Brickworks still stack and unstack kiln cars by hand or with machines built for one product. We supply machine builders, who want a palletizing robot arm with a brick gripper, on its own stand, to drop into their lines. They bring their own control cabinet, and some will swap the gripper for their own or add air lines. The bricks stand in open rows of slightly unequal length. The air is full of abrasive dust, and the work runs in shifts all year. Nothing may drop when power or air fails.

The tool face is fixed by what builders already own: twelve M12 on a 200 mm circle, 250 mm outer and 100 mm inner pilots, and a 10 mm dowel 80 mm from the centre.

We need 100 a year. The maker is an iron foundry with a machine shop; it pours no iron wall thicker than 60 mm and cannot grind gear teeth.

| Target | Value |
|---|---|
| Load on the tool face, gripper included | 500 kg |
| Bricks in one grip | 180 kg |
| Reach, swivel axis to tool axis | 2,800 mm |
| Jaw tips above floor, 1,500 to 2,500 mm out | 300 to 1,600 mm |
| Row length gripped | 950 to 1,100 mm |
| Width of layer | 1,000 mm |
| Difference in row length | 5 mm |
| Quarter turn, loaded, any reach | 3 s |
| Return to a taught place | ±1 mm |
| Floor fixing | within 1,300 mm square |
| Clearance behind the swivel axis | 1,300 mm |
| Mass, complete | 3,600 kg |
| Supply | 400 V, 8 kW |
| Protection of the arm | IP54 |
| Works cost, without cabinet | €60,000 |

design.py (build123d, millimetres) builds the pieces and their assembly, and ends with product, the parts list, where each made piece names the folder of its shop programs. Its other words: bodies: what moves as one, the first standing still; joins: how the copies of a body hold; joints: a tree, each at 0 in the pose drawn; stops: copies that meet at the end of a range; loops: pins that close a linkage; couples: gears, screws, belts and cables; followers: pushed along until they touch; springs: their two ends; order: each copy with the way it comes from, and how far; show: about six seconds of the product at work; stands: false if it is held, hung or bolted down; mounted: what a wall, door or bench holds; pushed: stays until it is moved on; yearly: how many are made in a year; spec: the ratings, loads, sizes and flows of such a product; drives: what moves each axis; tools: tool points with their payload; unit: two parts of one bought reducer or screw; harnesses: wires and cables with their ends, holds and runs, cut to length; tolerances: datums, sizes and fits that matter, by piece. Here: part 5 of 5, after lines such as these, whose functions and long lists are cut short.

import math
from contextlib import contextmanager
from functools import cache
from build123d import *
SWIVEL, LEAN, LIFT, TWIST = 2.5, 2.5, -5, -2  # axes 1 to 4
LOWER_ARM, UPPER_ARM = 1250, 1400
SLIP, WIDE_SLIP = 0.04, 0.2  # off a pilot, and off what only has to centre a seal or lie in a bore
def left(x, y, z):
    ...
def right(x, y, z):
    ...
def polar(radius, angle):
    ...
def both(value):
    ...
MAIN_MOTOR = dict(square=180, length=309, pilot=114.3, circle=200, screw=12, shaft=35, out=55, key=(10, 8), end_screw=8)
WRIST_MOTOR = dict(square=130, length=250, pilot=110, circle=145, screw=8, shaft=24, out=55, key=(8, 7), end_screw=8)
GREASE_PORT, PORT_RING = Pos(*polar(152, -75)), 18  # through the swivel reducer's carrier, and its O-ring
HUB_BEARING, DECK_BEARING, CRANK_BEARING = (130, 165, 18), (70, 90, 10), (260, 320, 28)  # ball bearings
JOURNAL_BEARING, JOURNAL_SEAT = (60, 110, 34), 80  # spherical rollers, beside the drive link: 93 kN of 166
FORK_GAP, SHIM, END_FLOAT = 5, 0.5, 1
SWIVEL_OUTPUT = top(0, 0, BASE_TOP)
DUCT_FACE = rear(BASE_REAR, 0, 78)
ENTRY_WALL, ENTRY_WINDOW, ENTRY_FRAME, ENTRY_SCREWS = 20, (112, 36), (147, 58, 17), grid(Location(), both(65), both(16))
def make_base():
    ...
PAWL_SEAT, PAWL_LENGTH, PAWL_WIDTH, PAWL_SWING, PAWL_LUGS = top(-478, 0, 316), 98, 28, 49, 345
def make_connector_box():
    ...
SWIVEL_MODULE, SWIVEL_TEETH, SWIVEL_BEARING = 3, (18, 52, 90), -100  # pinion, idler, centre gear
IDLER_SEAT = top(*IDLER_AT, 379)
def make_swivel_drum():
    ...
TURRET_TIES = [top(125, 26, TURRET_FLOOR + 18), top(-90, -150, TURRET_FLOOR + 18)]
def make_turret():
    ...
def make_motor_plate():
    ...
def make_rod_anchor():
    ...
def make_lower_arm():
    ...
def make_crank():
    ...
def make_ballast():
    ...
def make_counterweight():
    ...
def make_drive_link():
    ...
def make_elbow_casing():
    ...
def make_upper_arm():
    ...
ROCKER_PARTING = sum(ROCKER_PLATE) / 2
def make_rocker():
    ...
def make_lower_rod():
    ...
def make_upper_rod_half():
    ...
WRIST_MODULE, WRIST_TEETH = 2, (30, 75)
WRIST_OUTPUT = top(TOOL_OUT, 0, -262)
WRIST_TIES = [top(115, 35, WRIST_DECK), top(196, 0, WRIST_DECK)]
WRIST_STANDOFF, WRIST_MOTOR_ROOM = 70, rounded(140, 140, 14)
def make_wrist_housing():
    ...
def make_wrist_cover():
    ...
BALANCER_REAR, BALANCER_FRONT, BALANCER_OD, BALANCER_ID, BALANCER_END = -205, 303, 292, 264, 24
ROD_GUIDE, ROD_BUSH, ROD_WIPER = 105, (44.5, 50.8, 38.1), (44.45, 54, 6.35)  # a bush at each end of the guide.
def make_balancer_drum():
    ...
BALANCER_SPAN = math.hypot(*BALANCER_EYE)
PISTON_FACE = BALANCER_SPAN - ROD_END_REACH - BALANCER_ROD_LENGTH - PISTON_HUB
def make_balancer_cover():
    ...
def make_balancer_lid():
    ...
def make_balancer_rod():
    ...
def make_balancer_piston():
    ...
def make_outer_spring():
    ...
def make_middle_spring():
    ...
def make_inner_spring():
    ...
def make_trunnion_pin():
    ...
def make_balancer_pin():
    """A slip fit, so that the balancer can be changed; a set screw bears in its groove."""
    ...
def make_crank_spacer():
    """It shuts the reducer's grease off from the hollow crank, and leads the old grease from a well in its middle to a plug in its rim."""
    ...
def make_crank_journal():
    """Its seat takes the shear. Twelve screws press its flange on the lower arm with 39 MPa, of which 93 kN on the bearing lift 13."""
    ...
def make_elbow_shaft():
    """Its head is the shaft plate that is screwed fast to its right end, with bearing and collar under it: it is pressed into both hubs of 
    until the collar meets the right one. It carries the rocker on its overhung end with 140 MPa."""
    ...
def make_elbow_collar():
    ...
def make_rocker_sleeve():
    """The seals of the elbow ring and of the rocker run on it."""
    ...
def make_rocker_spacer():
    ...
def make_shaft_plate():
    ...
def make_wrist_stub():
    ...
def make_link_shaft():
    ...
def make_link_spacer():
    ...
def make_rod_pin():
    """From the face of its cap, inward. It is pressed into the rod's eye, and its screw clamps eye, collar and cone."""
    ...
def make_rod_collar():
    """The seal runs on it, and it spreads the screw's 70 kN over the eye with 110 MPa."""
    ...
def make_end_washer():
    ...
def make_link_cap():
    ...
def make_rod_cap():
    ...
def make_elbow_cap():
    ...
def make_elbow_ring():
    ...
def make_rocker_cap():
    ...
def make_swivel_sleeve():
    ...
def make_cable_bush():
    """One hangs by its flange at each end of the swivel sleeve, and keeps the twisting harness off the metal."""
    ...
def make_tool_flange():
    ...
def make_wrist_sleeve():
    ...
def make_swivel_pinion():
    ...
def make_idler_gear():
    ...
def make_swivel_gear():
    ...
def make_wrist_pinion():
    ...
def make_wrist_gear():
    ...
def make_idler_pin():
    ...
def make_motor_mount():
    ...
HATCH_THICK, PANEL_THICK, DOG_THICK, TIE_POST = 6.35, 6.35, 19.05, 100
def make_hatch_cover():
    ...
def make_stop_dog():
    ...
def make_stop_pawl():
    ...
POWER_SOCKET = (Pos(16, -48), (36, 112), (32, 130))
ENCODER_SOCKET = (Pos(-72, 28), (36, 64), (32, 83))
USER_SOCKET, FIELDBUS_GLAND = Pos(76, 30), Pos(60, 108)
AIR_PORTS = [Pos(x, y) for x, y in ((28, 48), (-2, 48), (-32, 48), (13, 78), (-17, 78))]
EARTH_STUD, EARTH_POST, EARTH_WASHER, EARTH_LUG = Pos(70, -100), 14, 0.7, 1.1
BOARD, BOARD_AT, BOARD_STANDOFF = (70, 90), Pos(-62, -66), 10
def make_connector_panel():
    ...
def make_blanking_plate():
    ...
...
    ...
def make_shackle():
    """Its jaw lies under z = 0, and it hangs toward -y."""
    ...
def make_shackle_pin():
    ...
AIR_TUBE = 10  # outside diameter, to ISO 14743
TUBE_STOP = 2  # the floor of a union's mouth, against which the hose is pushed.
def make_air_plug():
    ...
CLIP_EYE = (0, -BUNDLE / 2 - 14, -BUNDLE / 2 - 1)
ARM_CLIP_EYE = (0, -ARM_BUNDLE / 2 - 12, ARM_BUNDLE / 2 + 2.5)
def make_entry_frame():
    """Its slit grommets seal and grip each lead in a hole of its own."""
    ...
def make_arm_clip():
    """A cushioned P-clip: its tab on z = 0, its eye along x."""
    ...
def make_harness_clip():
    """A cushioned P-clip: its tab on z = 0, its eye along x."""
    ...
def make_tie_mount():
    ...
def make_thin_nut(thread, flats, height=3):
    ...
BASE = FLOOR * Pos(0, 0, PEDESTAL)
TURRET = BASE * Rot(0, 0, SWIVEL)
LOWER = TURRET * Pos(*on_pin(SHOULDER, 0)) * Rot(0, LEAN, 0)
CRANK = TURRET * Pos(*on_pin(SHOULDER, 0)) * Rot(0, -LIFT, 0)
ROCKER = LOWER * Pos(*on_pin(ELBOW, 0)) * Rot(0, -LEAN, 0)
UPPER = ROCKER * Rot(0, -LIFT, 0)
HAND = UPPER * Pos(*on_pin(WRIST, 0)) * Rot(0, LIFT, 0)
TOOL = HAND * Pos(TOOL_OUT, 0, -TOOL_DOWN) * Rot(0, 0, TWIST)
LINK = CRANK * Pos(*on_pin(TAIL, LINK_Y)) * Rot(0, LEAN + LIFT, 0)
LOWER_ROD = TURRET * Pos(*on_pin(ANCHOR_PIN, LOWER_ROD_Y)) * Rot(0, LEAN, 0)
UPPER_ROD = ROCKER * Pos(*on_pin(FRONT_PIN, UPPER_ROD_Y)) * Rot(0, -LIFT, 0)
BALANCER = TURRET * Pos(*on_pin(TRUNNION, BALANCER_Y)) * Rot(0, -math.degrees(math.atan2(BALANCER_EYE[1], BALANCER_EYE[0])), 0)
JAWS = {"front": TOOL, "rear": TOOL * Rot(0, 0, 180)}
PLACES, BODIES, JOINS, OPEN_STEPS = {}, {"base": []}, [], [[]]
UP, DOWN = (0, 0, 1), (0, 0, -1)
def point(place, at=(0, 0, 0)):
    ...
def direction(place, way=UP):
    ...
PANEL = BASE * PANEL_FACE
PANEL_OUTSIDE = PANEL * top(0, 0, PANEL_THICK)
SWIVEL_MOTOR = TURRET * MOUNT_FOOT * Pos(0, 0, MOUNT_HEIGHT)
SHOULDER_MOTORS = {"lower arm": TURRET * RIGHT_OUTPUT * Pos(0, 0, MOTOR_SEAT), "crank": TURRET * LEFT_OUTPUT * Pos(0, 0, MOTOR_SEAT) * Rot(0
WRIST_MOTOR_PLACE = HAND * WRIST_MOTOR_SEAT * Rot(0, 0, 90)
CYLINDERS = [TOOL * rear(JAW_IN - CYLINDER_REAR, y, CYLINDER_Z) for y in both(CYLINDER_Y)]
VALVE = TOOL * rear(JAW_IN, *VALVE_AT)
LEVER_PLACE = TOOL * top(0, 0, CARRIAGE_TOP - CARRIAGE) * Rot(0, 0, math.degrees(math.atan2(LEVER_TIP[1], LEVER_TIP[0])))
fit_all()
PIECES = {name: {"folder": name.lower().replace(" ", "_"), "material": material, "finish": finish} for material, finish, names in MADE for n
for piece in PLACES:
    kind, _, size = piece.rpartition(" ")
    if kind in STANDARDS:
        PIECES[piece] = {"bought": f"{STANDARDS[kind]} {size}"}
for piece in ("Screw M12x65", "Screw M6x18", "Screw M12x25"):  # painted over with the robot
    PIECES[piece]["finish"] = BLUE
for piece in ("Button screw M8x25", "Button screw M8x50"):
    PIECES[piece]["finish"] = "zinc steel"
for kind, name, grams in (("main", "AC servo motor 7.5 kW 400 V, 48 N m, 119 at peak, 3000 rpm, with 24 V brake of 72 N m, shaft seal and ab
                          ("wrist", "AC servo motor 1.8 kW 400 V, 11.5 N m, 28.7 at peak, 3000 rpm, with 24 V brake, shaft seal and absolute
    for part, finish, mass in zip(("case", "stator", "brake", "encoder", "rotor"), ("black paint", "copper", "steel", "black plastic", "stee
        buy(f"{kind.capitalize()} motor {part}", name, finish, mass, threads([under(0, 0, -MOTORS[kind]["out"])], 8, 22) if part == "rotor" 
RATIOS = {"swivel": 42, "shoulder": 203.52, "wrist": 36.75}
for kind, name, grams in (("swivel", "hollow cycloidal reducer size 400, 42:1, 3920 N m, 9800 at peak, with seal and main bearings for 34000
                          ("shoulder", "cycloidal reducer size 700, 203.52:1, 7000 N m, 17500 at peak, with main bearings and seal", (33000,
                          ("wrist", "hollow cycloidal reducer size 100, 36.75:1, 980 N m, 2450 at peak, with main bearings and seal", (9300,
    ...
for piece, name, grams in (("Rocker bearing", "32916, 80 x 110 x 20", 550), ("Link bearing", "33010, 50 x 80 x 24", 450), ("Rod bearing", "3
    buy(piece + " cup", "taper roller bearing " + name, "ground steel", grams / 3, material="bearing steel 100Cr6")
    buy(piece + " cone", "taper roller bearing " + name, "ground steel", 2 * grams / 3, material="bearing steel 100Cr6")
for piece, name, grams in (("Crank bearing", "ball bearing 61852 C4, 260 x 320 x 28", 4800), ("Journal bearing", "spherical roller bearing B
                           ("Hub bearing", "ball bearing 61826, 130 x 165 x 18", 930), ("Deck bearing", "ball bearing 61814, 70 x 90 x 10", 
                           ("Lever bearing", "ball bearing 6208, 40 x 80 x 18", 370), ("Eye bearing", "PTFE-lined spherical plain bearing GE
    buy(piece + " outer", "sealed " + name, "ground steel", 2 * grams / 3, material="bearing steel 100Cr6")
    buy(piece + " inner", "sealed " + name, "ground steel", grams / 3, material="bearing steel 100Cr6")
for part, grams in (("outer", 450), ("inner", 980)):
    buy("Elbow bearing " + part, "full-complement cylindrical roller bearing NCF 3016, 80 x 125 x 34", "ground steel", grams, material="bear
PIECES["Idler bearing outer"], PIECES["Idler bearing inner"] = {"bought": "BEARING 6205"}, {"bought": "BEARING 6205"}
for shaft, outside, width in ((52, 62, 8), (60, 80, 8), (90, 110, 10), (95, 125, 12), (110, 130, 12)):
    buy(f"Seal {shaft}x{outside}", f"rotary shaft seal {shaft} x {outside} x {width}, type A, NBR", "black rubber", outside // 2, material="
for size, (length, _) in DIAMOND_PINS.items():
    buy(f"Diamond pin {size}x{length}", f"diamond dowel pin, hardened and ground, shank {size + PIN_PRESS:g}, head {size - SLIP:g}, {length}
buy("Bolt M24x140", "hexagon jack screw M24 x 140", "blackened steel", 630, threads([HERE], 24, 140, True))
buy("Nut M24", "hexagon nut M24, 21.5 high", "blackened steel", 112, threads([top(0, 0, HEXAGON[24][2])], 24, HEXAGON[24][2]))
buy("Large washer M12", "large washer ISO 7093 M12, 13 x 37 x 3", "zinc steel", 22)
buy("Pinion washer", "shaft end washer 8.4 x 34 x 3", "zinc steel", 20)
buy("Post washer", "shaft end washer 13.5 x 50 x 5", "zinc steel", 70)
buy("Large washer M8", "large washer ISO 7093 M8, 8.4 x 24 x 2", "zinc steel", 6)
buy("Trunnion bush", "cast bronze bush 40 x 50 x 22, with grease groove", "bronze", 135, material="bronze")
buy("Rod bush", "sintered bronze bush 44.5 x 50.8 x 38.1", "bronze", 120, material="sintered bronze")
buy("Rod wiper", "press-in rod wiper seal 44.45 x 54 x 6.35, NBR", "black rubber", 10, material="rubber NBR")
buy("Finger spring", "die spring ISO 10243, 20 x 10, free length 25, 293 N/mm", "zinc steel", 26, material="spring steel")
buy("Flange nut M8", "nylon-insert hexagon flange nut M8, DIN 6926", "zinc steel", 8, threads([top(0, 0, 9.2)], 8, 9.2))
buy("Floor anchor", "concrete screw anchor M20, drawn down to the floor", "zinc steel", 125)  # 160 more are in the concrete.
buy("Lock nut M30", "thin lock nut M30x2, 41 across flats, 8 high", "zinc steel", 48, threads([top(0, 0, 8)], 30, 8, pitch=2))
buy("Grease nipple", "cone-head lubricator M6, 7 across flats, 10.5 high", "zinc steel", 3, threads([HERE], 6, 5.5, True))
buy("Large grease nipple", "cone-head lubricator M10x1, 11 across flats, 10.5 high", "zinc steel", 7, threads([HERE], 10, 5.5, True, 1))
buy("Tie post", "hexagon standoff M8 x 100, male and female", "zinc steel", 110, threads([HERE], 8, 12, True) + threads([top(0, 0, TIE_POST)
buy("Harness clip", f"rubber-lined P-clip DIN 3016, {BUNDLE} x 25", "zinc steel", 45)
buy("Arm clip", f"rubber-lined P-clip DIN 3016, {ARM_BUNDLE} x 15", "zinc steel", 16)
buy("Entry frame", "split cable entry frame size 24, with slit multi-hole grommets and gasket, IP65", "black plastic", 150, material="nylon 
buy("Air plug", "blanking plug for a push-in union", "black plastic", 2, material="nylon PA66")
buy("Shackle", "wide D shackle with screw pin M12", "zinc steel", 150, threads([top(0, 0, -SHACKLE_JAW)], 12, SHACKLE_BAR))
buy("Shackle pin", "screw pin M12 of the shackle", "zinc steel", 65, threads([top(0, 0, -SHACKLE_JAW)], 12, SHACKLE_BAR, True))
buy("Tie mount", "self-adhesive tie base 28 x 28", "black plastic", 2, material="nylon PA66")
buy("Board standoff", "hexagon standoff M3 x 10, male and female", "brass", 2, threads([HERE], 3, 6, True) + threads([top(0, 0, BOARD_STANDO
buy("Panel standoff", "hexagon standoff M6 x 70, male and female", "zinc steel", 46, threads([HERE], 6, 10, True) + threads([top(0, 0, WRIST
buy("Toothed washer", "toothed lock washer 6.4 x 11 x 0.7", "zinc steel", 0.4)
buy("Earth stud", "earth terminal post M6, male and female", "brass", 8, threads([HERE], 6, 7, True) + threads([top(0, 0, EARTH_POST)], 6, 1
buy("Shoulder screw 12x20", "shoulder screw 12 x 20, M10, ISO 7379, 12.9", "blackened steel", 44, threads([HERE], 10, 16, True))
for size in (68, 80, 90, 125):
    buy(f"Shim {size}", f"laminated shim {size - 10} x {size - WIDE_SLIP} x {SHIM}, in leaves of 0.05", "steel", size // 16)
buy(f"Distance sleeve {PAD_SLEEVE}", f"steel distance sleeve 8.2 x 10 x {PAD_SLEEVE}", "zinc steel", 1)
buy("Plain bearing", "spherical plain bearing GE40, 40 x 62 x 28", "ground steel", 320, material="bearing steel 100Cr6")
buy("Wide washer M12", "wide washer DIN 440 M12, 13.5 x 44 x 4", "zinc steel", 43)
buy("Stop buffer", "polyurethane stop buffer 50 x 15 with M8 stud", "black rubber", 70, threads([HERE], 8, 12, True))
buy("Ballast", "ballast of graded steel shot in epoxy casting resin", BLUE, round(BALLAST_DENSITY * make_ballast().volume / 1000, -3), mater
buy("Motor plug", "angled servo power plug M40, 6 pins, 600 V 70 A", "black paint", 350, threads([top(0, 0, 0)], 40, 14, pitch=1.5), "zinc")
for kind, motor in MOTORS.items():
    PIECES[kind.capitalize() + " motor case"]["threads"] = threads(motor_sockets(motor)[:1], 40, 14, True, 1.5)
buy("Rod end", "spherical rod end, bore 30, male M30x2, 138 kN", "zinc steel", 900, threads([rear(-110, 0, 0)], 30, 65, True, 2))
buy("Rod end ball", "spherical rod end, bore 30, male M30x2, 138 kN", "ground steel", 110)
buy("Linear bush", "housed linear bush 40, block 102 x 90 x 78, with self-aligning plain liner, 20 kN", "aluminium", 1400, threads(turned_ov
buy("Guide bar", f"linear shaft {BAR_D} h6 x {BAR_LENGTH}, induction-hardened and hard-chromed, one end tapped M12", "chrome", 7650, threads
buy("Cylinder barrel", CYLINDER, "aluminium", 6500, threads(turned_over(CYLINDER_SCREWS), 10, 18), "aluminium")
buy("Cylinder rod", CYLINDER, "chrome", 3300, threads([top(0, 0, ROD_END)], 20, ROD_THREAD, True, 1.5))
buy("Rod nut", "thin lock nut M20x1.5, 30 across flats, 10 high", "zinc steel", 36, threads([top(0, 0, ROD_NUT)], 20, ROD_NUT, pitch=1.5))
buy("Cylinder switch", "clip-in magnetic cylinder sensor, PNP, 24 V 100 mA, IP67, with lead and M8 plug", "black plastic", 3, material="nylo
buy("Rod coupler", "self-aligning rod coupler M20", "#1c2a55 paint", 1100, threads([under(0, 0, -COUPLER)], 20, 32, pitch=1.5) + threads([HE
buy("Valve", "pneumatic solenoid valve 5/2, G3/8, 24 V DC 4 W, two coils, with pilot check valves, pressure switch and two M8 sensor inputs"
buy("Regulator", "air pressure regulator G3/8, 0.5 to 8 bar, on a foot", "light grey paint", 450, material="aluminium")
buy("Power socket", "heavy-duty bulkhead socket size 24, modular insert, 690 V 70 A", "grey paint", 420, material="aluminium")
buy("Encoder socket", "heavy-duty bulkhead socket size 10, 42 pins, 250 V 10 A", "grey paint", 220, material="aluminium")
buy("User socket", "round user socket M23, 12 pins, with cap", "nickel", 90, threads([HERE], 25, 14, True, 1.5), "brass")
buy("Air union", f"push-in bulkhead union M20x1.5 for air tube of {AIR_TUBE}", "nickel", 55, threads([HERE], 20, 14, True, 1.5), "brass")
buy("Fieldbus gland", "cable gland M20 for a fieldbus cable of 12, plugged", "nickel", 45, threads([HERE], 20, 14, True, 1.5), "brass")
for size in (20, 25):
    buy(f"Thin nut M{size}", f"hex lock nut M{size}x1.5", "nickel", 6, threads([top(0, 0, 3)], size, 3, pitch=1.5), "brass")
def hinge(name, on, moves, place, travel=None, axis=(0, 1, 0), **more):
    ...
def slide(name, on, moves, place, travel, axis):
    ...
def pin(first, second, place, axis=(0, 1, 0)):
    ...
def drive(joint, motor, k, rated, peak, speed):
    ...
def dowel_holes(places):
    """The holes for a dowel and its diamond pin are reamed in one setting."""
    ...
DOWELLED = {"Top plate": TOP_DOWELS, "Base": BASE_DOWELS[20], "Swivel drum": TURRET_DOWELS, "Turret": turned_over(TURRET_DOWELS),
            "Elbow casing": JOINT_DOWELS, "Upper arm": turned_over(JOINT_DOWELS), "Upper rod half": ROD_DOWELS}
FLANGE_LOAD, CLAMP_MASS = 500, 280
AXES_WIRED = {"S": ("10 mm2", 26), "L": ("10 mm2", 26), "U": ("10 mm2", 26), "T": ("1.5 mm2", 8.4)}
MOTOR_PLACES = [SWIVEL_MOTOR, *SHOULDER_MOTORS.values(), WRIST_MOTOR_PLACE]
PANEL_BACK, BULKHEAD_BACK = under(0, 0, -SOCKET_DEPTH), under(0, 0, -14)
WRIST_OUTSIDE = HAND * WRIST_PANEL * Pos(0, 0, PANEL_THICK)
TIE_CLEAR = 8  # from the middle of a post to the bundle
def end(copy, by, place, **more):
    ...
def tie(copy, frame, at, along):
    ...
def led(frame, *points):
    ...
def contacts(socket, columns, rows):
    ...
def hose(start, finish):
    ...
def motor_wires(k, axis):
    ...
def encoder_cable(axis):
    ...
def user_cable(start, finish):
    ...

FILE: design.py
def arm_harness():
    back, pins = contacts(POWER_SOCKET, (-11, 0, 11), range(-42, 43, 12))
    ends = {"power": end("Power socket-1", "ferrule", back, pins=pins | {"PE": point(back, (0, 52, 0))}, amps=70, mm2=10),
            "earth": end("Earth stud-1", "ring M6", PANEL * EARTH_STUD * left(0, 0, -EARTH_POST - EARTH_WASHER), row=direction(PANEL, DOWN)),
            "user": end("User socket-2", "solder", PANEL_OUTSIDE * USER_SOCKET * BULKHEAD_BACK, pitch=3),
            "air": end("Air union-6", "fitting", PANEL_OUTSIDE * AIR_PORTS[0] * BULKHEAD_BACK),
            "wrist user": end("User socket-1", "solder", WRIST_OUTSIDE * WRIST_SOCKET * BULKHEAD_BACK, pitch=3),
            "wrist air": end("Air union-1", "fitting", WRIST_OUTSIDE * WRIST_PORTS[0] * BULKHEAD_BACK)}
    for k, (axis, place) in enumerate(zip(AXES_WIRED, MOTOR_PLACES)):
        case, (power, encoder) = (f"Main motor case-{k + 1}", motor_sockets(MAIN_MOTOR)) if k < 3 else ("Wrist motor case-1", motor_sockets(WRIST_MOTOR))
        ends |= {axis: end(case, "M40 6", place * power * PLUG_EXIT, drawn=f"Motor plug-{k + 1}"), axis + " encoder": end(case, "M12 8", place * encoder),
                 axis + " board": {"board": "Battery board-1", "ref": f"J{k + 2}", "keyed": "axis letter on plug and board"}}
    holds = {"base": {"by": "Entry frame-1", "at": point(BASE * DUCT_FACE, (0, 0, ENTRY_FRAME[2] / 2)), "along": direction(BASE, (1, 0, 0))},
             "turret": {"by": "Harness clip-1", "at": point(PLACES["Harness clip"][0], CLIP_EYE), "along": direction(TURRET, (1, 0, 0))},
             "swivel motor": tie("Tie post-2", TURRET * TURRET_TIES[1], (0, TIE_CLEAR + 8, 60), (1, 0, 0)),
             **{name: {"by": f"Arm clip-{k + 1}", "at": point(place, ARM_CLIP_EYE), "along": direction(place, (1, 0, 0))}
                for k, (name, place) in enumerate(zip(("foot", "neck", "casing", "upper arm"), PLACES["Arm clip"]))},
             "wrist": tie("Tie post-3", HAND * WRIST_TIES[0], (0, -TIE_CLEAR - 11, 65), (1, 0, 0)),
             "S fork": {"at": point(TURRET, (-205, -400, 560)), "along": direction(TURRET, (-0.3, 1, 0))},
             "L fork": {"at": point(TURRET, (215, -400, 650)), "along": direction(TURRET, (-0.4, 1, -0.2))},
             "U fork": {"at": point(TURRET, (215, 425, 650)), "along": direction(TURRET, (0.4, 1, 0.2))},
             "T fork": {"at": point(HAND, (300, -192, -70)), "along": direction(HAND, (1, 0, 0))}}
    sleeved = lambda *via, cover="grey sleeve": {"via": list(via), "cover": cover}
    # From the entry frame the sleeved harness hangs clear of the floor and rises along the swivel's axis, which twists it. It is drawn in from above.
    runs = [sleeved("power", 195, "base", cover="ties"), ["earth", 92, "power"], ["user", 250, "base"], ["air", 240, "base"],
            *[[axis + " board", 190, "base"] for axis in AXES_WIRED],
            sleeved("base", 950, *led(BASE, (-140, 0, 70), (-40, 0, 115), (0, 0, 220), (-10, 0, 450), (30, 0, 550)), "turret", cover="sleeve"),
            sleeved("turret", 450, *led(TURRET, (200, -65, 575), (110, -135, 562)), "swivel motor", 345, *led(TURRET, (-205, -230, 560)), "S fork", cover="sleeve"),
            sleeved("S fork", 225, *led(TURRET, (-130, -485, 570)), "S", cover="sleeve"),
            ["S fork", 405, *led(TURRET, (-180, -490, 640), (-120, -480, 780)), "S encoder"]]
    for axis, side, out, length in (("L", -1, 667, 470), ("U", 1, 696, 495)):
        runs += [sleeved("turret", length, *led(TURRET, (195, side * 80, 595), (170, side * 290, 625)), axis + " fork", cover="sleeve"),
                 sleeved(axis + " fork", 155, axis, cover="sleeve"),
                 [axis + " fork", 410, *led(TURRET, (262, side * (out - 80), 640), (270, side * out, 720)), axis + " encoder"]]
    runs += [sleeved("turret", 880, *led(TURRET, (290, 10, 680), (385, 15, 880)), *led(LOWER, (65, 18, 220)), "foot", 385, "neck",
                     815, *led(LOWER, (5, 10, 1080), (-60, 0, 1230), (-20, 0, 1325)), "casing", 770, *led(UPPER, (550, 10, 85)), "upper arm",
                     670, *led(UPPER, (1260, 15, 10)), "wrist"),
             sleeved("wrist", 365, *led(HAND, (165, -50, -45), (165, -150, -60), (220, -194, -70)), "T fork"),
             sleeved("T fork", 205, *led(HAND, (390, -160, -75)), "T"),
             ["T fork", 310, *led(HAND, (370, -185, -10), (385, -150, 100)), "T encoder"],
             ["wrist", 260, *led(HAND, (195, 60, 5), (255, 98, 42)), "wrist air"],
             ["wrist", 295, *led(HAND, (195, 55, 30), (275, 98, 85)), "wrist user"]]
    return {"name": "Arm", "after": "@clamp", "ends": ends, "holds": holds, "runs": runs,
            "wires": [wire for k, axis in enumerate(AXES_WIRED) for wire in motor_wires(k, axis)] + [["PE", "power.PE", "earth.1", "10 mm2 green-yellow flex"]],
            "cables": [encoder_cable(axis) for axis in AXES_WIRED] + [user_cable("user", "wrist user"), hose("air", "wrist air")]}


def clamp_harness():
    ends = {"user": end("User socket-1", "M23 12", WRIST_OUTSIDE * WRIST_SOCKET * Pos(0, 0, 24), exit=direction(HAND, (-1, 0, 0)), row=direction(HAND), fitted_in_place=True),
            "air": end("Air union-1", "fitting", WRIST_OUTSIDE * WRIST_PORTS[0] * Pos(0, 0, TUBE_STOP)),
            "regulator": end("Regulator-1", "fitting", TOOL * REGULATOR_FOOT * REGULATOR_PORTS["in"]), "valve": end("Valve-1", "M12 8", VALVE * VALVE_SOCKET)}
    holds = {"sleeve": tie("Tie post-4", HAND * WRIST_TIES[1], (TIE_CLEAR + 7, 0, 88), UP),
             "spine": tie("Tie post-5", TOOL * SPINE_TIE, (-TIE_CLEAR - 7, 0, 88), UP)}
    coil = [(*polar(100, 60 * k), -65 - 6 * k) for k in range(11)]  # between the posts: it takes up a whole turn of the flange each way
    runs = [["user", 155, "sleeve"], ["air", 167, *led(HAND, (260, -14, 42)), "sleeve"], ["sleeve", 1750, *led(TOOL, (-10, 0, 200), (0, 0, 0), *coil), "spine"],
            ["spine", 600, *led(TOOL, (-30, 25, -250), (-240, 70, -215), (-335, 170, -215)), "regulator"],
            ["spine", 640, *led(TOOL, (60, -50, -250), (220, -80, -235), (360, -90, -150)), "valve"]]
    return {"name": "Clamp", "after": "@panel", "ends": ends, "holds": holds, "runs": runs, "cables": [user_cable("user", "valve"), hose("air", "regulator")]}


def panel_harness():
    back, pins = contacts(ENCODER_SOCKET, range(-10, 11, 4), both(3))
    nets = ["+5V", "GND"] + [f"{axis}_D{sign}" for axis in AXES_WIRED for sign in "+-"] + ["FG"]
    colours = ["red", "black"] + ["blue", "white"] * len(AXES_WIRED) + ["green"]
    return {"name": "Panel", "after": "Earth stud-1", "ends": {"socket": end("Encoder socket-1", "solder", back, pins=pins), "board": {"board": "Battery board-1", "ref": "J1"}},
            "holds": {}, "runs": [{"via": ["socket", 80, "board"], "cover": "twisted"}],
            "wires": [[net, f"socket.{k + 1}", f"board.{k + 1}", "AWG24 " + colours[k], 0.6 if k < 2 else 0.01] for k, net in enumerate(nets)]}


def air_line(name, first, last, way, holds):
    return {"name": name, "ends": {"a": first, "b": last}, "holds": holds, "runs": [["a", *way, "b"]], "cables": [hose("a", "b")]}


def clamp_hoses():
    valve = lambda port: end("Valve-1", "fitting", VALVE * VALVE_PORTS[port])
    lines = [air_line("Valve supply", end("Regulator-1", "fitting", TOOL * REGULATOR_FOOT * REGULATOR_PORTS["out"]), valve("supply"),
                      [335, "post", 640, *led(TOOL, (350, 40, -120))], {"post": tie("Tie post-6", TOOL * CROSS_TIE, (0, -TIE_CLEAR - 4, 70), (1, 0, 0))})]
    for k, (side, name, lengths) in enumerate(((-1, "right", (280, 400)), (1, "left", (465, 605)))):
        barrel, y = f"Cylinder barrel-{k + 1}", side * CYLINDER_Y
        inward = (left if side < 0 else right)(0, -side * 11, -10)  # the flow controls are turned toward the middle
        opening, closing = [end(barrel, "fitting", TOOL * Pos((TOOL.inverse() * CYLINDERS[k] * port).position) * inward) for port in CYLINDER_PORTS]
        lines += [air_line(f"Opening, {name}", valve(name + " rear"), opening, [lengths[0]], {}),
                  air_line(f"Closing, {name}", valve(name + " front"), closing, [lengths[1], *led(TOOL, (520, y - side * 150, -205)), "tie", 380, *led(TOOL, (160, y - side * 80, -195))],
                           {"tie": tie(f"Tie mount-{k + 1}", CYLINDERS[k] * TIE_MOUNT, (0, 0, TIE_MOUNT_HEIGHT + 5), (0, 1, 0))})]
    return lines


def switch_leads():
    ways = {"open": ([165, "tie", 480], {"tie": tie("Tie mount-3", CYLINDERS[0] * SWITCH_TIE, (0, 0, TIE_MOUNT_HEIGHT + 1.5), (0, 1, 0))}), "empty": ([310], {})}
    return [{"name": f"Jaws {name}", "holds": holds, "runs": [["switch", *way, "valve"]],
             "ends": {"switch": end(f"Cylinder switch-{k + 1}", "lead", CYLINDERS[0] * JAW_SWITCHES[name] * SWITCH_LEAD),
                      "valve": end("Valve-1", "M8 3", VALVE * VALVE_INPUTS[name], keyed="marker sleeve on the lead")},
             "cables": [{"kind": "3x0.14 PUR sensor cable", "d": 2.9, "from": "switch", "to": "valve",
                         "cores": [["+24V", "1", "1", "brown", 0.02], ["0V", "3", "3", "blue", 0.02], ["JAWS_" + name.upper(), "4", "4", "black", 0.01]]}]}  # M8 pins to IEC 60947-5-2
            for k, (name, (way, holds)) in enumerate(ways.items())]


HARNESSES = [arm_harness(), panel_harness(), clamp_harness(), *clamp_hoses(), *switch_leads()]

if __name__ == "__main__":
    assembly = Compound(children=[
        PLACES["Floor plate"][0] * make_floor_plate(),  # Floor plate-1
        *[place * make_pedestal_wall() for place in PLACES["Pedestal wall"]],  # Pedestal wall
        PLACES["Top plate"][0] * make_top_plate(),  # Top plate-1
        *[place * make_dowel(20, 50) for place in PLACES["Dowel 20x50"]],  # Dowel 20x50
        *[place * make_diamond_pin(20) for place in PLACES["Diamond pin 20x50"]],  # Diamond pin 20x50
        *[place * make_nut(24) for place in PLACES["Nut M24"]],  # Nut M24
        *[place * make_bolt(24, 140) for place in PLACES["Bolt M24x140"]],  # Bolt M24x140
        *[place * make_bolt(20, FLOOR_PLATE) for place in PLACES["Floor anchor"]],  # Floor anchor
        PLACES["Base"][0] * make_base(),  # Base-1
        PLACES["Swivel sleeve"][0] * make_swivel_sleeve(),  # Swivel sleeve-1
        PLACES["Swivel reducer case"][0] * make_reducer_case("swivel"),  # Swivel reducer case-1
        PLACES["Swivel reducer carrier"][0] * make_reducer_carrier("swivel"),  # Swivel reducer carrier-1
        PLACES["Swivel reducer input"][0] * make_reducer_input("swivel"),  # Swivel reducer input-1
        *[place * make_reducer_disc("swivel") for place in PLACES["Swivel reducer disc"]],  # Swivel reducer disc
        *[place * make_reducer_crankshaft("swivel") for place in PLACES["Swivel reducer crankshaft"]],  # Swivel reducer crankshaft
        PLACES["O-ring 145x3.55"][0] * make_o_ring(145),  # O-ring 145x3.55-1
        PLACES["O-ring 437x3.55"][0] * make_o_ring(437),  # O-ring 437x3.55-1
        *[place * make_screw(20, 65) for place in PLACES["Screw M20x65"]],  # Screw M20x65
        *[place * make_standoff(8, 13, TIE_POST, 12) for place in PLACES["Tie post"]],  # Tie post
        *[place * make_ring(21, 37, 3) for place in PLACES["Washer M20"]],  # Washer M20
        *[place * make_bolt(20, 70) for place in PLACES["Bolt M20x70"]],  # Bolt M20x70
        PLACES["Connector box"][0] * make_connector_box(),  # Connector box-1
        *[place * make_screw(12, 35) for place in PLACES["Screw M12x35"]],  # Screw M12x35
        PLACES["Stop pawl"][0] * make_stop_pawl(),  # Stop pawl-1
        PLACES["Shoulder screw 12x20"][0] * make_shoulder_screw(12, 20),  # Shoulder screw 12x20-1
        PLACES["Swivel drum"][0] * make_swivel_drum(),  # Swivel drum-1
        *[place * make_screw(12, 55) for place in PLACES["Screw M12x55"]],  # Screw M12x55
        *[place * make_grease_nipple() for place in PLACES["Grease nipple"]],  # Grease nipple
        *[place * make_set_screw(8, 8) for place in PLACES["Set screw M8x8"]],  # Set screw M8x8
        *[place * make_set_screw(12, 12) for place in PLACES["Set screw M12x12"]],  # Set screw M12x12
        PLACES["Set screw M10x10"][0] * make_set_screw(10, 10),  # Set screw M10x10-1
        PLACES["Stop dog"][0] * make_stop_dog(),  # Stop dog-1
        *[place * make_screw(12, 65) for place in PLACES["Screw M12x65"]],  # Screw M12x65
        *[place * make_nylon_nut(12) for place in PLACES["Nylon-insert nut M12"]],  # Nylon-insert nut M12
        PLACES["Swivel gear"][0] * make_swivel_gear(),  # Swivel gear-1
        *[place * make_screw(8, 40) for place in PLACES["Screw M8x40"]],  # Screw M8x40
        PLACES["Screw M8x16"][0] * make_screw(8, 16),  # Screw M8x16-1
        PLACES["Idler pin"][0] * make_idler_pin(),  # Idler pin-1
        PLACES["Idler gear"][0] * make_idler_gear(),  # Idler gear-1
        *[place * make_outer_ring(25, 52, 15) for place in PLACES["Idler bearing outer"]],  # Idler bearing outer
        *[place * make_inner_ring(25, 52, 15) for place in PLACES["Idler bearing inner"]],  # Idler bearing inner
        PLACES["Large washer M12"][0] * make_ring(13, 37, 3),  # Large washer M12-1
        PLACES["Screw M12x70"][0] * make_screw(12, 70),  # Screw M12x70-1
        *[place * make_dowel(16, 35) for place in PLACES["Dowel 16x35"]],  # Dowel 16x35
        *[place * make_diamond_pin(16) for place in PLACES["Diamond pin 16x35"]],  # Diamond pin 16x35
        *[place * make_dowel(8, 24) for place in PLACES["Dowel 8x24"]],  # Dowel 8x24
        *[place * make_diamond_pin(8) for place in PLACES["Diamond pin 8x24"]],  # Diamond pin 8x24
        PLACES["Turret"][0] * make_turret(),  # Turret-1
        PLACES["Seal 110x130"][0] * make_seal(110, 130, 12),  # Seal 110x130-1
        PLACES["Hub bearing outer"][0] * make_outer_ring(*HUB_BEARING),  # Hub bearing outer-1
        PLACES["Hub bearing inner"][0] * make_inner_ring(*HUB_BEARING),  # Hub bearing inner-1
        *[place * make_screw(20, 50) for place in PLACES["Screw M20x50"]],  # Screw M20x50
        PLACES["Shackle"][0] * make_shackle(),  # Shackle-1
        PLACES["Shackle pin"][0] * make_shackle_pin(),  # Shackle pin-1
        PLACES["Motor mount"][0] * make_motor_mount(),  # Motor mount-1
        PLACES["Harness clip"][0] * make_harness_clip(),  # Harness clip-1
        PLACES["Entry frame"][0] * make_entry_frame(),  # Entry frame-1
        *[place * make_screw(5, 25) for place in PLACES["Screw M5x25"]],  # Screw M5x25
        *[place * make_cable_bush() for place in PLACES["Cable bush"]],  # Cable bush
        PLACES["Large grease nipple"][0] * make_grease_nipple(10),  # Large grease nipple-1
        PLACES["O-ring 18x3.55"][0] * make_o_ring(PORT_RING),  # O-ring 18x3.55-1
        *[place * make_screw(10, 50) for place in PLACES["Screw M10x50"]],  # Screw M10x50
        *[place * make_motor_case("main") for place in PLACES["Main motor case"]],  # Main motor case
        *[place * make_motor_stator("main") for place in PLACES["Main motor stator"]],  # Main motor stator
        *[place * make_motor_brake("main") for place in PLACES["Main motor brake"]],  # Main motor brake
        *[place * make_motor_encoder("main") for place in PLACES["Main motor encoder"]],  # Main motor encoder
        *[place * make_motor_rotor("main") for place in PLACES["Main motor rotor"]],  # Main motor rotor
        PLACES["Swivel pinion"][0] * make_swivel_pinion(),  # Swivel pinion-1
        PLACES["Screw M8x55"][0] * make_screw(8, 55),  # Screw M8x55-1
        *[place * make_motor_plug() for place in PLACES["Motor plug"]],  # Motor plug
        PLACES["Balancer drum"][0] * make_balancer_drum(),  # Balancer drum-1
        *[place * make_ring(40, 50, 22) for place in PLACES["Trunnion bush"]],  # Trunnion bush
        *[place * make_ring(*ROD_BUSH) for place in PLACES["Rod bush"]],  # Rod bush
        PLACES["Rod wiper"][0] * make_seal(*ROD_WIPER),  # Rod wiper-1
        PLACES["Outer spring"][0] * make_outer_spring(),  # Outer spring-1
        PLACES["Middle spring"][0] * make_middle_spring(),  # Middle spring-1
        PLACES["Inner spring"][0] * make_inner_spring(),  # Inner spring-1
        PLACES["Balancer piston"][0] * make_balancer_piston(),  # Balancer piston-1
        PLACES["Balancer rod"][0] * make_balancer_rod(),  # Balancer rod-1
        PLACES["Lock nut M30"][0] * make_thin_nut(30, 41, 8),  # Lock nut M30-1
        PLACES["Rod end"][0] * make_rod_end(),  # Rod end-1
        PLACES["Rod end ball"][0] * make_rod_end_ball(),  # Rod end ball-1
        PLACES["Balancer cover"][0] * make_balancer_cover(),  # Balancer cover-1
        PLACES["Balancer lid"][0] * make_balancer_lid(),  # Balancer lid-1
        *[place * make_screw(6, 25) for place in PLACES["Screw M6x25"]],  # Screw M6x25
        *[place * make_trunnion_pin() for place in PLACES["Trunnion pin"]],  # Trunnion pin
        *[place * make_set_screw(6, 8) for place in PLACES["Set screw M6x8"]],  # Set screw M6x8
        *[place * make_screw(8, 20) for place in PLACES["Screw M8x20"]],  # Screw M8x20
        PLACES["Lower arm"][0] * make_lower_arm(),  # Lower arm-1
        PLACES["Crank"][0] * make_crank(),  # Crank-1
        PLACES["Journal bearing outer"][0] * make_outer_ring(*JOURNAL_BEARING),  # Journal bearing outer-1
        PLACES["Journal bearing inner"][0] * make_inner_ring(*JOURNAL_BEARING),  # Journal bearing inner-1
        PLACES["Crank journal"][0] * make_crank_journal(),  # Crank journal-1
        PLACES["Crank spacer"][0] * make_crank_spacer(),  # Crank spacer-1
        PLACES["Crank bearing outer"][0] * make_outer_ring(*CRANK_BEARING),  # Crank bearing outer-1
        PLACES["Crank bearing inner"][0] * make_inner_ring(*CRANK_BEARING),  # Crank bearing inner-1
        PLACES["Counterweight"][0] * make_counterweight(),  # Counterweight-1
        PLACES["Ballast"][0] * make_ballast(),  # Ballast-1
        *[place * make_screw(20, 55) for place in PLACES["Screw M20x55"]],  # Screw M20x55
        PLACES["Balancer pin"][0] * make_balancer_pin(),  # Balancer pin-1
        PLACES["Set screw M10x30"][0] * make_set_screw(10, 30),  # Set screw M10x30-1
        *[place * make_stop_buffer() for place in PLACES["Stop buffer"]],  # Stop buffer
        *[place * make_reducer_case("shoulder") for place in PLACES["Shoulder reducer case"]],  # Shoulder reducer case
        *[place * make_reducer_carrier("shoulder") for place in PLACES["Shoulder reducer carrier"]],  # Shoulder reducer carrier
        *[place * make_reducer_disc("shoulder") for place in PLACES["Shoulder reducer disc"]],  # Shoulder reducer disc
        *[place * make_reducer_crankshaft("shoulder") for place in PLACES["Shoulder reducer crankshaft"]],  # Shoulder reducer crankshaft
        *[place * make_o_ring(243) for place in PLACES["O-ring 243x3.55"]],  # O-ring 243x3.55
        *[place * make_o_ring(330) for place in PLACES["O-ring 330x3.55"]],  # O-ring 330x3.55
        *[place * make_screw(16, 130) for place in PLACES["Screw M16x130"]],  # Screw M16x130
        *[place * make_motor_plate() for place in PLACES["Motor plate"]],  # Motor plate
        *[place * make_seal(60, 80, 8) for place in PLACES["Seal 60x80"]],  # Seal 60x80
        *[place * make_reducer_input("shoulder") for place in PLACES["Shoulder reducer input"]],  # Shoulder reducer input
        *[place * make_screw(8, 50) for place in PLACES["Screw M8x50"]],  # Screw M8x50
        *[place * make_screw(16, 200) for place in PLACES["Screw M16x200"]],  # Screw M16x200
        PLACES["Elbow casing"][0] * make_elbow_casing(),  # Elbow casing-1
        *[place * make_dowel(10, 20) for place in PLACES["Dowel 10x20"]],  # Dowel 10x20
        *[place * make_diamond_pin(10) for place in PLACES["Diamond pin 10x20"]],  # Diamond pin 10x20
        PLACES["Upper arm"][0] * make_upper_arm(),  # Upper arm-1
        *[place * make_screw(12, 40) for place in PLACES["Screw M12x40"]],  # Screw M12x40
        PLACES["Elbow shaft"][0] * make_elbow_shaft(),  # Elbow shaft-1
        *[place * make_elbow_collar() for place in PLACES["Elbow collar"]],  # Elbow collar
        *[place * make_seal(95, 125, 12) for place in PLACES["Seal 95x125"]],  # Seal 95x125
        *[place * make_elbow_bearing_outer() for place in PLACES["Elbow bearing outer"]],  # Elbow bearing outer
        *[place * make_elbow_bearing_inner() for place in PLACES["Elbow bearing inner"]],  # Elbow bearing inner
        *[place * make_shaft_plate() for place in PLACES["Shaft plate"]],  # Shaft plate
        *[place * make_ring(115, 125 - WIDE_SLIP, SHIM) for place in PLACES["Shim 125"]],  # Shim 125
        PLACES["Elbow ring"][0] * make_elbow_ring(),  # Elbow ring-1
        *[place * make_screw(6, 18) for place in PLACES["Screw M6x18"]],  # Screw M6x18
        PLACES["Rocker sleeve"][0] * make_rocker_sleeve(),  # Rocker sleeve-1
        PLACES["Elbow cap"][0] * make_elbow_cap(),  # Elbow cap-1
        PLACES["Drive link"][0] * make_drive_link(),  # Drive link-1
        *[place * make_link_shaft() for place in PLACES["Link shaft"]],  # Link shaft
        *[place * make_link_spacer() for place in PLACES["Link spacer"]],  # Link spacer
        *[place * make_cup(50, 80, 24) for place in PLACES["Link bearing cup"]],  # Link bearing cup
        *[place * make_cone(50, 80, 24) for place in PLACES["Link bearing cone"]],  # Link bearing cone
        *[place * make_ring(70, 80 - WIDE_SLIP, SHIM) for place in PLACES["Shim 80"]],  # Shim 80
        *[place * make_link_cap() for place in PLACES["Link cap"]],  # Link cap
        PLACES["Wrist housing"][0] * make_wrist_housing(),  # Wrist housing-1
        PLACES["Wrist cover"][0] * make_wrist_cover(),  # Wrist cover-1
        PLACES["Deck bearing outer"][0] * make_outer_ring(*DECK_BEARING),  # Deck bearing outer-1
        PLACES["Deck bearing inner"][0] * make_inner_ring(*DECK_BEARING),  # Deck bearing inner-1
        *[place * make_standoff(6, 10, WRIST_STANDOFF, 10) for place in PLACES["Panel standoff"]],  # Panel standoff
        PLACES["Wrist panel"][0] * make_wrist_panel(),  # Wrist panel-1
        *[place * make_bulkhead(25, 34, 24, 23, 22) for place in PLACES["User socket"]],  # User socket
        *[place * make_thin_nut(25, 30) for place in PLACES["Thin nut M25"]],  # Thin nut M25
        *[place * make_bulkhead(20, 24, 14, AIR_TUBE, TUBE_STOP) for place in PLACES["Air union"]],  # Air union
        *[place * make_air_plug() for place in PLACES["Air plug"]],  # Air plug
        *[place * make_thin_nut(20, 24) for place in PLACES["Thin nut M20"]],  # Thin nut M20
        *[place * make_bulkhead(20, 27, 24, 12) for place in PLACES["Fieldbus gland"]],  # Fieldbus gland
        *[place * make_button_screw(6, 16) for place in PLACES["Button screw M6x16"]],  # Button screw M6x16
        PLACES["Wrist reducer case"][0] * make_reducer_case("wrist"),  # Wrist reducer case-1
        PLACES["Wrist reducer carrier"][0] * make_reducer_carrier("wrist"),  # Wrist reducer carrier-1
        PLACES["Wrist reducer input"][0] * make_reducer_input("wrist"),  # Wrist reducer input-1
        *[place * make_reducer_disc("wrist") for place in PLACES["Wrist reducer disc"]],  # Wrist reducer disc
        *[place * make_reducer_crankshaft("wrist") for place in PLACES["Wrist reducer crankshaft"]],  # Wrist reducer crankshaft
        PLACES["O-ring 106x3.55"][0] * make_o_ring(106),  # O-ring 106x3.55-1
        PLACES["O-ring 206x3.55"][0] * make_o_ring(206),  # O-ring 206x3.55-1
        PLACES["Wrist gear"][0] * make_wrist_gear(),  # Wrist gear-1
        PLACES["Wrist motor case"][0] * make_motor_case("wrist"),  # Wrist motor case-1
        PLACES["Wrist motor stator"][0] * make_motor_stator("wrist"),  # Wrist motor stator-1
        PLACES["Wrist motor brake"][0] * make_motor_brake("wrist"),  # Wrist motor brake-1
        PLACES["Wrist motor encoder"][0] * make_motor_encoder("wrist"),  # Wrist motor encoder-1
        PLACES["Wrist motor rotor"][0] * make_motor_rotor("wrist"),  # Wrist motor rotor-1
        PLACES["Wrist pinion"][0] * make_wrist_pinion(),  # Wrist pinion-1
        PLACES["Pinion washer"][0] * make_ring(8.4, 34, 3),  # Pinion washer-1
        *[place * make_screw(8, 30) for place in PLACES["Screw M8x30"]],  # Screw M8x30
        PLACES["Tool flange"][0] * make_tool_flange(),  # Tool flange-1
        *[place * make_screw(10, 30) for place in PLACES["Screw M10x30"]],  # Screw M10x30
        PLACES["Wrist sleeve"][0] * make_wrist_sleeve(),  # Wrist sleeve-1
        *[place * make_screw(5, 14) for place in PLACES["Screw M5x14"]],  # Screw M5x14
        *[place * make_wrist_stub() for place in PLACES["Wrist stub"]],  # Wrist stub
        PLACES["Rocker"][0] * make_rocker(),  # Rocker-1
        *[place * make_seal(90, 110, 10) for place in PLACES["Seal 90x110"]],  # Seal 90x110
        *[place * make_cup(80, 110, 20) for place in PLACES["Rocker bearing cup"]],  # Rocker bearing cup
        *[place * make_cone(80, 110, 20) for place in PLACES["Rocker bearing cone"]],  # Rocker bearing cone
        PLACES["Rocker spacer"][0] * make_rocker_spacer(),  # Rocker spacer-1
        PLACES["Shim 90"][0] * make_ring(80, 90 - WIDE_SLIP, SHIM),  # Shim 90-1
        *[place * make_end_washer() for place in PLACES["End washer"]],  # End washer
        *[place * make_screw(12, 25) for place in PLACES["Screw M12x25"]],  # Screw M12x25
        PLACES["Rocker cap"][0] * make_rocker_cap(),  # Rocker cap-1
        PLACES["Rod anchor"][0] * make_rod_anchor(),  # Rod anchor-1
        PLACES["Lower rod"][0] * make_lower_rod(),  # Lower rod-1
        *[place * make_seal(52, 62, 8) for place in PLACES["Seal 52x62"]],  # Seal 52x62
        *[place * make_rod_collar() for place in PLACES["Rod collar"]],  # Rod collar
        *[place * make_cup(40, 68, 22) for place in PLACES["Rod bearing cup"]],  # Rod bearing cup
        *[place * make_cone(40, 68, 22) for place in PLACES["Rod bearing cone"]],  # Rod bearing cone
        *[place * make_rod_pin() for place in PLACES["Rod pin"]],  # Rod pin
        *[place * make_ring(58, 68 - WIDE_SLIP, SHIM) for place in PLACES["Shim 68"]],  # Shim 68
        *[place * make_rod_cap() for place in PLACES["Rod cap"]],  # Rod cap
        *[place * make_upper_rod_half() for place in PLACES["Upper rod half"]],  # Upper rod half
        PLACES["Spine plate"][0] * make_spine_plate(),  # Spine plate-1
        *[place * make_cross_plate() for place in PLACES["Cross plate"]],  # Cross plate
        *[place * make_frame_tie() for place in PLACES["Frame tie"]],  # Frame tie
        *[place * make_side_beam() for place in PLACES["Side beam"]],  # Side beam
        *[place * make_hanger() for place in PLACES["Hanger"]],  # Hanger
        *[place * make_clamp_post() for place in PLACES["Clamp post"]],  # Clamp post
        *[place * make_screw(16, 45) for place in PLACES["Screw M16x45"]],  # Screw M16x45
        *[place * make_linear_bush() for place in PLACES["Linear bush"]],  # Linear bush
        *[place * make_screw(10, 35) for place in PLACES["Screw M10x35"]],  # Screw M10x35
        PLACES["Lever post"][0] * make_lever_post(),  # Lever post-1
        PLACES["Centring lever"][0] * make_centring_lever(),  # Centring lever-1
        *[place * make_centring_link() for place in PLACES["Centring link"]],  # Centring link
        PLACES["Lever bearing outer"][0] * make_outer_ring(*LEVER_BEARING),  # Lever bearing outer-1
        PLACES["Lever bearing inner"][0] * make_inner_ring(*LEVER_BEARING),  # Lever bearing inner-1
        PLACES["Post washer"][0] * make_ring(13.5, 50, 5),  # Post washer-1
        *[place * make_eye_bearing_outer() for place in PLACES["Eye bearing outer"]],  # Eye bearing outer
        *[place * make_eye_bearing_inner() for place in PLACES["Eye bearing inner"]],  # Eye bearing inner
        *[place * make_centring_pin() for place in PLACES["Centring pin"]],  # Centring pin
        *[place * make_ring(8.4, 24, 2) for place in PLACES["Large washer M8"]],  # Large washer M8
        *[place * make_button_screw(8, 16) for place in PLACES["Button screw M8x16"]],  # Button screw M8x16
        PLACES["Front jaw plate"][0] * make_front_jaw_plate(),  # Front jaw plate-1
        PLACES["Front carriage"][0] * make_front_carriage(),  # Front carriage-1
        *[place * make_jaw_gusset() for place in PLACES["Jaw gusset"]],  # Jaw gusset
        *[place * make_jaw_cheek() for place in PLACES["Jaw cheek"]],  # Jaw cheek
        *[place * make_cylinder_gusset() for place in PLACES["Cylinder gusset"]],  # Cylinder gusset
        PLACES["Valve"][0] * make_valve(),  # Valve-1
        *[place * make_screw(6, 12) for place in PLACES["Screw M6x12"]],  # Screw M6x12
        *[place * make_lifting_ear() for place in PLACES["Lifting ear"]],  # Lifting ear
        *[place * make_screw(8, 18) for place in PLACES["Screw M8x18"]],  # Screw M8x18
        *[place * make_bar_block() for place in PLACES["Bar block"]],  # Bar block
        *[place * make_guide_bar() for place in PLACES["Guide bar"]],  # Guide bar
        *[place * make_finger() for place in PLACES["Finger"]],  # Finger
        *[place * make_button_screw(8, 50) for place in PLACES["Button screw M8x50"]],  # Button screw M8x50
        *[place * make_ring(10, 20, FINGER_SPRING) for place in PLACES["Finger spring"]],  # Finger spring
        *[place * make_flange_nut() for place in PLACES["Flange nut M8"]],  # Flange nut M8
        *[place * make_nylon_nut(8) for place in PLACES["Nylon-insert nut M8"]],  # Nylon-insert nut M8
        *[place * make_grip_pad() for place in PLACES["Grip pad"]],  # Grip pad
        *[place * make_ring(8.2, 10, PAD_SLEEVE) for place in PLACES["Distance sleeve 5"]],  # Distance sleeve 5
        *[place * make_button_screw(8, 25) for place in PLACES["Button screw M8x25"]],  # Button screw M8x25
        *[place * make_cylinder_barrel() for place in PLACES["Cylinder barrel"]],  # Cylinder barrel
        *[place * make_cylinder_rod() for place in PLACES["Cylinder rod"]],  # Cylinder rod
        *[place * make_tie_mount() for place in PLACES["Tie mount"]],  # Tie mount

        *[place * make_rod_coupler() for place in PLACES["Rod coupler"]],  # Rod coupler
        *[place * make_thin_nut(20, 30, ROD_NUT) for place in PLACES["Rod nut"]],  # Rod nut
        *[place * make_cylinder_switch() for place in PLACES["Cylinder switch"]],  # Cylinder switch
        *[place * make_cylinder_yoke() for place in PLACES["Cylinder yoke"]],  # Cylinder yoke
        *[place * make_screw(10, 25) for place in PLACES["Screw M10x25"]],  # Screw M10x25
        *[place * make_bearing_seat() for place in PLACES["Bearing seat"]],  # Bearing seat
        *[place * make_plain_bearing() for place in PLACES["Plain bearing"]],  # Plain bearing
        *[place * make_yoke_stud() for place in PLACES["Yoke stud"]],  # Yoke stud
        *[place * make_ring(13.5, 44, 4) for place in PLACES["Wide washer M12"]],  # Wide washer M12
        *[place * make_screw(12, 50) for place in PLACES["Screw M12x50"]],  # Screw M12x50
        PLACES["Rear jaw plate"][0] * make_rear_jaw_plate(),  # Rear jaw plate-1
        PLACES["Rear carriage"][0] * make_rear_carriage(),  # Rear carriage-1
        *[place * make_rod_lug() for place in PLACES["Rod lug"]],  # Rod lug
        *[place * make_lug_rib() for place in PLACES["Lug rib"]],  # Lug rib
        *[place * make_bolt(20, 50) for place in PLACES["Bolt M20x50"]],  # Bolt M20x50
        PLACES["Regulator"][0] * make_regulator(),  # Regulator-1
        PLACES["Centre beam"][0] * make_centre_beam(),  # Centre beam-1
        PLACES["Apron"][0] * make_apron(),  # Apron-1
        *[place * make_ring(8.4, 16, 1.6) for place in PLACES["Washer M8"]],  # Washer M8
        *[place * make_hanger_sleeve() for place in PLACES["Hanger sleeve"]],  # Hanger sleeve
        *[place * make_bolt(12, 100) for place in PLACES["Bolt M12x100"]],  # Bolt M12x100
        PLACES["Adapter plate"][0] * make_adapter_plate(),  # Adapter plate-1
        *[place * make_bolt(16, 40) for place in PLACES["Bolt M16x40"]],  # Bolt M16x40
        *[place * make_screw(12, 30) for place in PLACES["Screw M12x30"]],  # Screw M12x30
        *[place * make_hatch_cover() for place in PLACES["Hatch cover"]],  # Hatch cover
        *[place * make_arm_clip() for place in PLACES["Arm clip"]],  # Arm clip
        PLACES["Connector panel"][0] * make_connector_panel(),  # Connector panel-1
        PLACES["Blanking plate"][0] * make_blanking_plate(),  # Blanking plate-1
        PLACES["Power socket"][0] * make_panel_socket(*POWER_SOCKET[1:]),  # Power socket-1
        *[place * make_screw(4, 10) for place in PLACES["Screw M4x10"]],  # Screw M4x10
        PLACES["Encoder socket"][0] * make_panel_socket(*ENCODER_SOCKET[1:]),  # Encoder socket-1
        *[place * make_standoff(3, 5.5, BOARD_STANDOFF, 6) for place in PLACES["Board standoff"]],  # Board standoff
        PLACES["Battery board"][0] * make_battery_board(),  # Battery board-1
        *[place * make_screw(3, 6) for place in PLACES["Screw M3x6"]],  # Screw M3x6
        *[place * make_ring(6.4, 11, EARTH_WASHER) for place in PLACES["Toothed washer"]],  # Toothed washer
        PLACES["Earth stud"][0] * make_standoff(6, 10, EARTH_POST, 7),  # Earth stud-1
    ])

product = {
    "name": "Palletizing robot, 500 kg, with brick clamp",
    "yearly": 100,
    "pieces": PIECES,
    "bodies": BODIES,
    "joins": JOINS,
    "tolerances": {piece: dowel_holes(places) for piece, places in DOWELLED.items()},
    "joints": [
        hinge("swivel", "base", "turret", TURRET * SWIVEL_OUTPUT, [-180 - SWIVEL, 180 - SWIVEL], UP),
        # Axes 2 and 3 share one more limit, 20 to 170 degrees between the arms, and the controller keeps the clamp off turret, pedestal and floor.
        hinge("lower arm", "turret", "lower arm", LOWER, [-45 - LEAN, 90 - LEAN], after={"upper arm": -20 - LIFT}),
        hinge("upper arm", "turret", "crank", CRANK, [-120 - LIFT, 15.5 - LIFT], (0, -1, 0), after={"lower arm": 55 - LEAN}),
        hinge("elbow", "lower arm", "upper arm", UPPER),
        hinge("drive link", "crank", "drive link", LINK),
        hinge("lower rod", "turret", "lower rod", LOWER_ROD),
        hinge("rocker", "upper arm", "rocker", ROCKER * Pos(0, ROCKER_PARTING, 0)),
        hinge("upper rod", "rocker", "upper rod", UPPER_ROD),
        hinge("wrist pivot", "upper arm", "wrist", HAND),
        hinge("flange", "wrist", "flange", TOOL, [-360 - TWIST, 360 - TWIST], UP),
        hinge("stop pawl", "base", "stop pawl", BASE * PAWL_SEAT, list(both(PAWL_SWING)), UP),
        hinge("balancer", "turret", "balancer", BALANCER),
        slide("balancer rod", "balancer", "balancer rod", BALANCER, [-1, 246], (1, 0, 0)),
        hinge("swivel input", "turret", "swivel input", TURRET * SWIVEL_OUTPUT, axis=UP),
        hinge("swivel idler", "turret", "swivel idler", TURRET * IDLER_SEAT, axis=UP),
        hinge("swivel rotor", "turret", "swivel rotor", SWIVEL_MOTOR, axis=UP),
        hinge("lower arm rotor", "turret", "lower arm rotor", SHOULDER_MOTORS["lower arm"], axis=DOWN),
        hinge("crank rotor", "turret", "crank rotor", SHOULDER_MOTORS["crank"], axis=DOWN),
        hinge("wrist input", "wrist", "wrist input", HAND * WRIST_OUTPUT, axis=UP),
        hinge("wrist rotor", "wrist", "wrist rotor", WRIST_MOTOR_PLACE, axis=UP),
        slide("front jaw", "flange", "front jaw", TOOL * Pos(BUSH_X, BAR_Y["front"], BAR_Z), [0, JAW_STROKE], (-1, 0, 0)),
        slide("grip", "front jaw", "rear jaw", CYLINDERS[0], [0, 2 * JAW_STROKE], DOWN),  # the cylinders' stroke
        hinge("lever", "flange", "lever", LEVER_PLACE, axis=UP),
        *[hinge(jaw + " link", "lever", jaw + " link", frame * Pos(*LEVER_TIP, CARRIAGE_TOP), axis=UP) for jaw, frame in JAWS.items()],
    ],
    "loops": [
        pin("drive link", "upper arm", LINK * Pos(0, 0, LOWER_ARM)),
        pin("lower rod", "rocker", LOWER_ROD * Pos(0, 0, LOWER_ARM)),
        pin("upper rod", "wrist", UPPER_ROD * Pos(UPPER_ARM, 0, 0)),
        pin("balancer rod", "lower arm", BALANCER * Pos(BALANCER_SPAN, 0, 0)),
        *[pin(jaw + " link", jaw + " jaw", frame * Pos(LINK_PIN_X, 0, CARRIAGE_TOP), UP) for jaw, frame in JAWS.items()],
    ],
    "stops": [{"joint": "grip", "at": at, "between": ["Cylinder rod-1", "Cylinder barrel-1"]} for at in (0, 2 * JAW_STROKE)]
    + [{"joint": "stop pawl", "at": at, "between": ["Stop pawl-1", "Connector box-1"]} for at in both(PAWL_SWING)],
    "followers": [{"joint": "stop pawl", "between": ["Stop pawl-1", "Stop dog-1"], "pushed": True}],
    "couples": [
        {"follows": "swivel input", "drive": "swivel", "ratio": RATIOS["swivel"], "between": ["Swivel reducer input-1", "Swivel reducer carrier-1"], "unit": True},
        {"follows": "swivel idler", "drive": "swivel input", "ratio": -SWIVEL_TEETH[2] / SWIVEL_TEETH[1], "between": ["Idler gear-1", "Swivel gear-1"]},
        {"follows": "swivel rotor", "drive": "swivel idler", "ratio": -SWIVEL_TEETH[1] / SWIVEL_TEETH[0], "between": ["Swivel pinion-1", "Idler gear-1"]},
        {"follows": "lower arm rotor", "drive": "lower arm", "ratio": RATIOS["shoulder"], "between": ["Shoulder reducer input-1", "Shoulder reducer carrier-1"], "unit": True},
        {"follows": "crank rotor", "drive": "upper arm", "ratio": RATIOS["shoulder"], "between": ["Shoulder reducer input-2", "Shoulder reducer carrier-2"], "unit": True},
        {"follows": "wrist input", "drive": "flange", "ratio": -RATIOS["wrist"], "between": ["Wrist reducer input-1", "Wrist reducer carrier-1"], "unit": True},
        {"follows": "wrist rotor", "drive": "wrist input", "ratio": -WRIST_TEETH[1] / WRIST_TEETH[0], "between": ["Wrist pinion-1", "Wrist gear-1"]},
    ],
    "springs": [{"copy": name + " spring-1", "from": ["balancer rod", point(BALANCER, (PISTON_FACE, 0, 0))], "to": ["balancer", point(BALANCER, (BALANCER_FRONT - BALANCER_END, 0, 0))]}
                for name in ("Outer", "Middle", "Inner")],
    "drives": [
        # Motor times ratio times 0.85, or the reducer's rating if that is less; beside it, the most that 500 kg on the flange ask
        drive("swivel", "Main", 1, 3900, 9800, 85),
        drive("lower arm", "Main", 2, 7000, 17500, 85),  # 5900 N m after the balancer, and 5000 more for full speed in 0.6 s
        drive("upper arm", "Main", 3, 7000, 17500, 85),  # 6550 N m after the counterweight, and 5000 more
        drive("flange", "Wrist", 1, 890, 2200, 195),  # 200 kg m2: full speed in 0.35 s
        {"joint": "grip", "by": ["Cylinder barrel-1", "Cylinder rod-1"], "rated": 8800, "peak": 8800, "speed": 200},  # two cylinders, pulling at 6 bar
    ],
    "tools": [{"on": "Tool flange-1", "at": point(TOOL, (0, 0, sum(PAD_Z) / 2)), "payload_kg": FLANGE_LOAD - CLAMP_MASS}],
    "harnesses": HARNESSES,
    "order": OPEN_STEPS[0],
    "show": [
        {"move": {"lower arm": 35, "upper arm": -30}, "seconds": 1.2},
        {"move": {"grip": 280}, "seconds": 1.4},
        {"move": {"lower arm": 0, "upper arm": 5}, "seconds": 1},
        {"move": {"swivel": -90, "flange": 90}, "seconds": 1.5},
        {"move": {"lower arm": 25, "upper arm": -35}, "seconds": 1},
        {"move": {"grip": 0}, "seconds": 1.4},
        {"move": {"swivel": 0, "lower arm": 0, "upper arm": 0, "flange": 0}, "seconds": 1.5},
    ],
    "stands": False,
    "mounted": ["Floor plate-1"] + [f"Floor anchor-{k + 1}" for k in range(len(FLOOR_ANCHORS))],
    "spec": {"grams": 3010000, "volts": 400, "watts": 8000, "ip": 54, "mates": [["Tool flange-1", "PCD 200"]]},
}
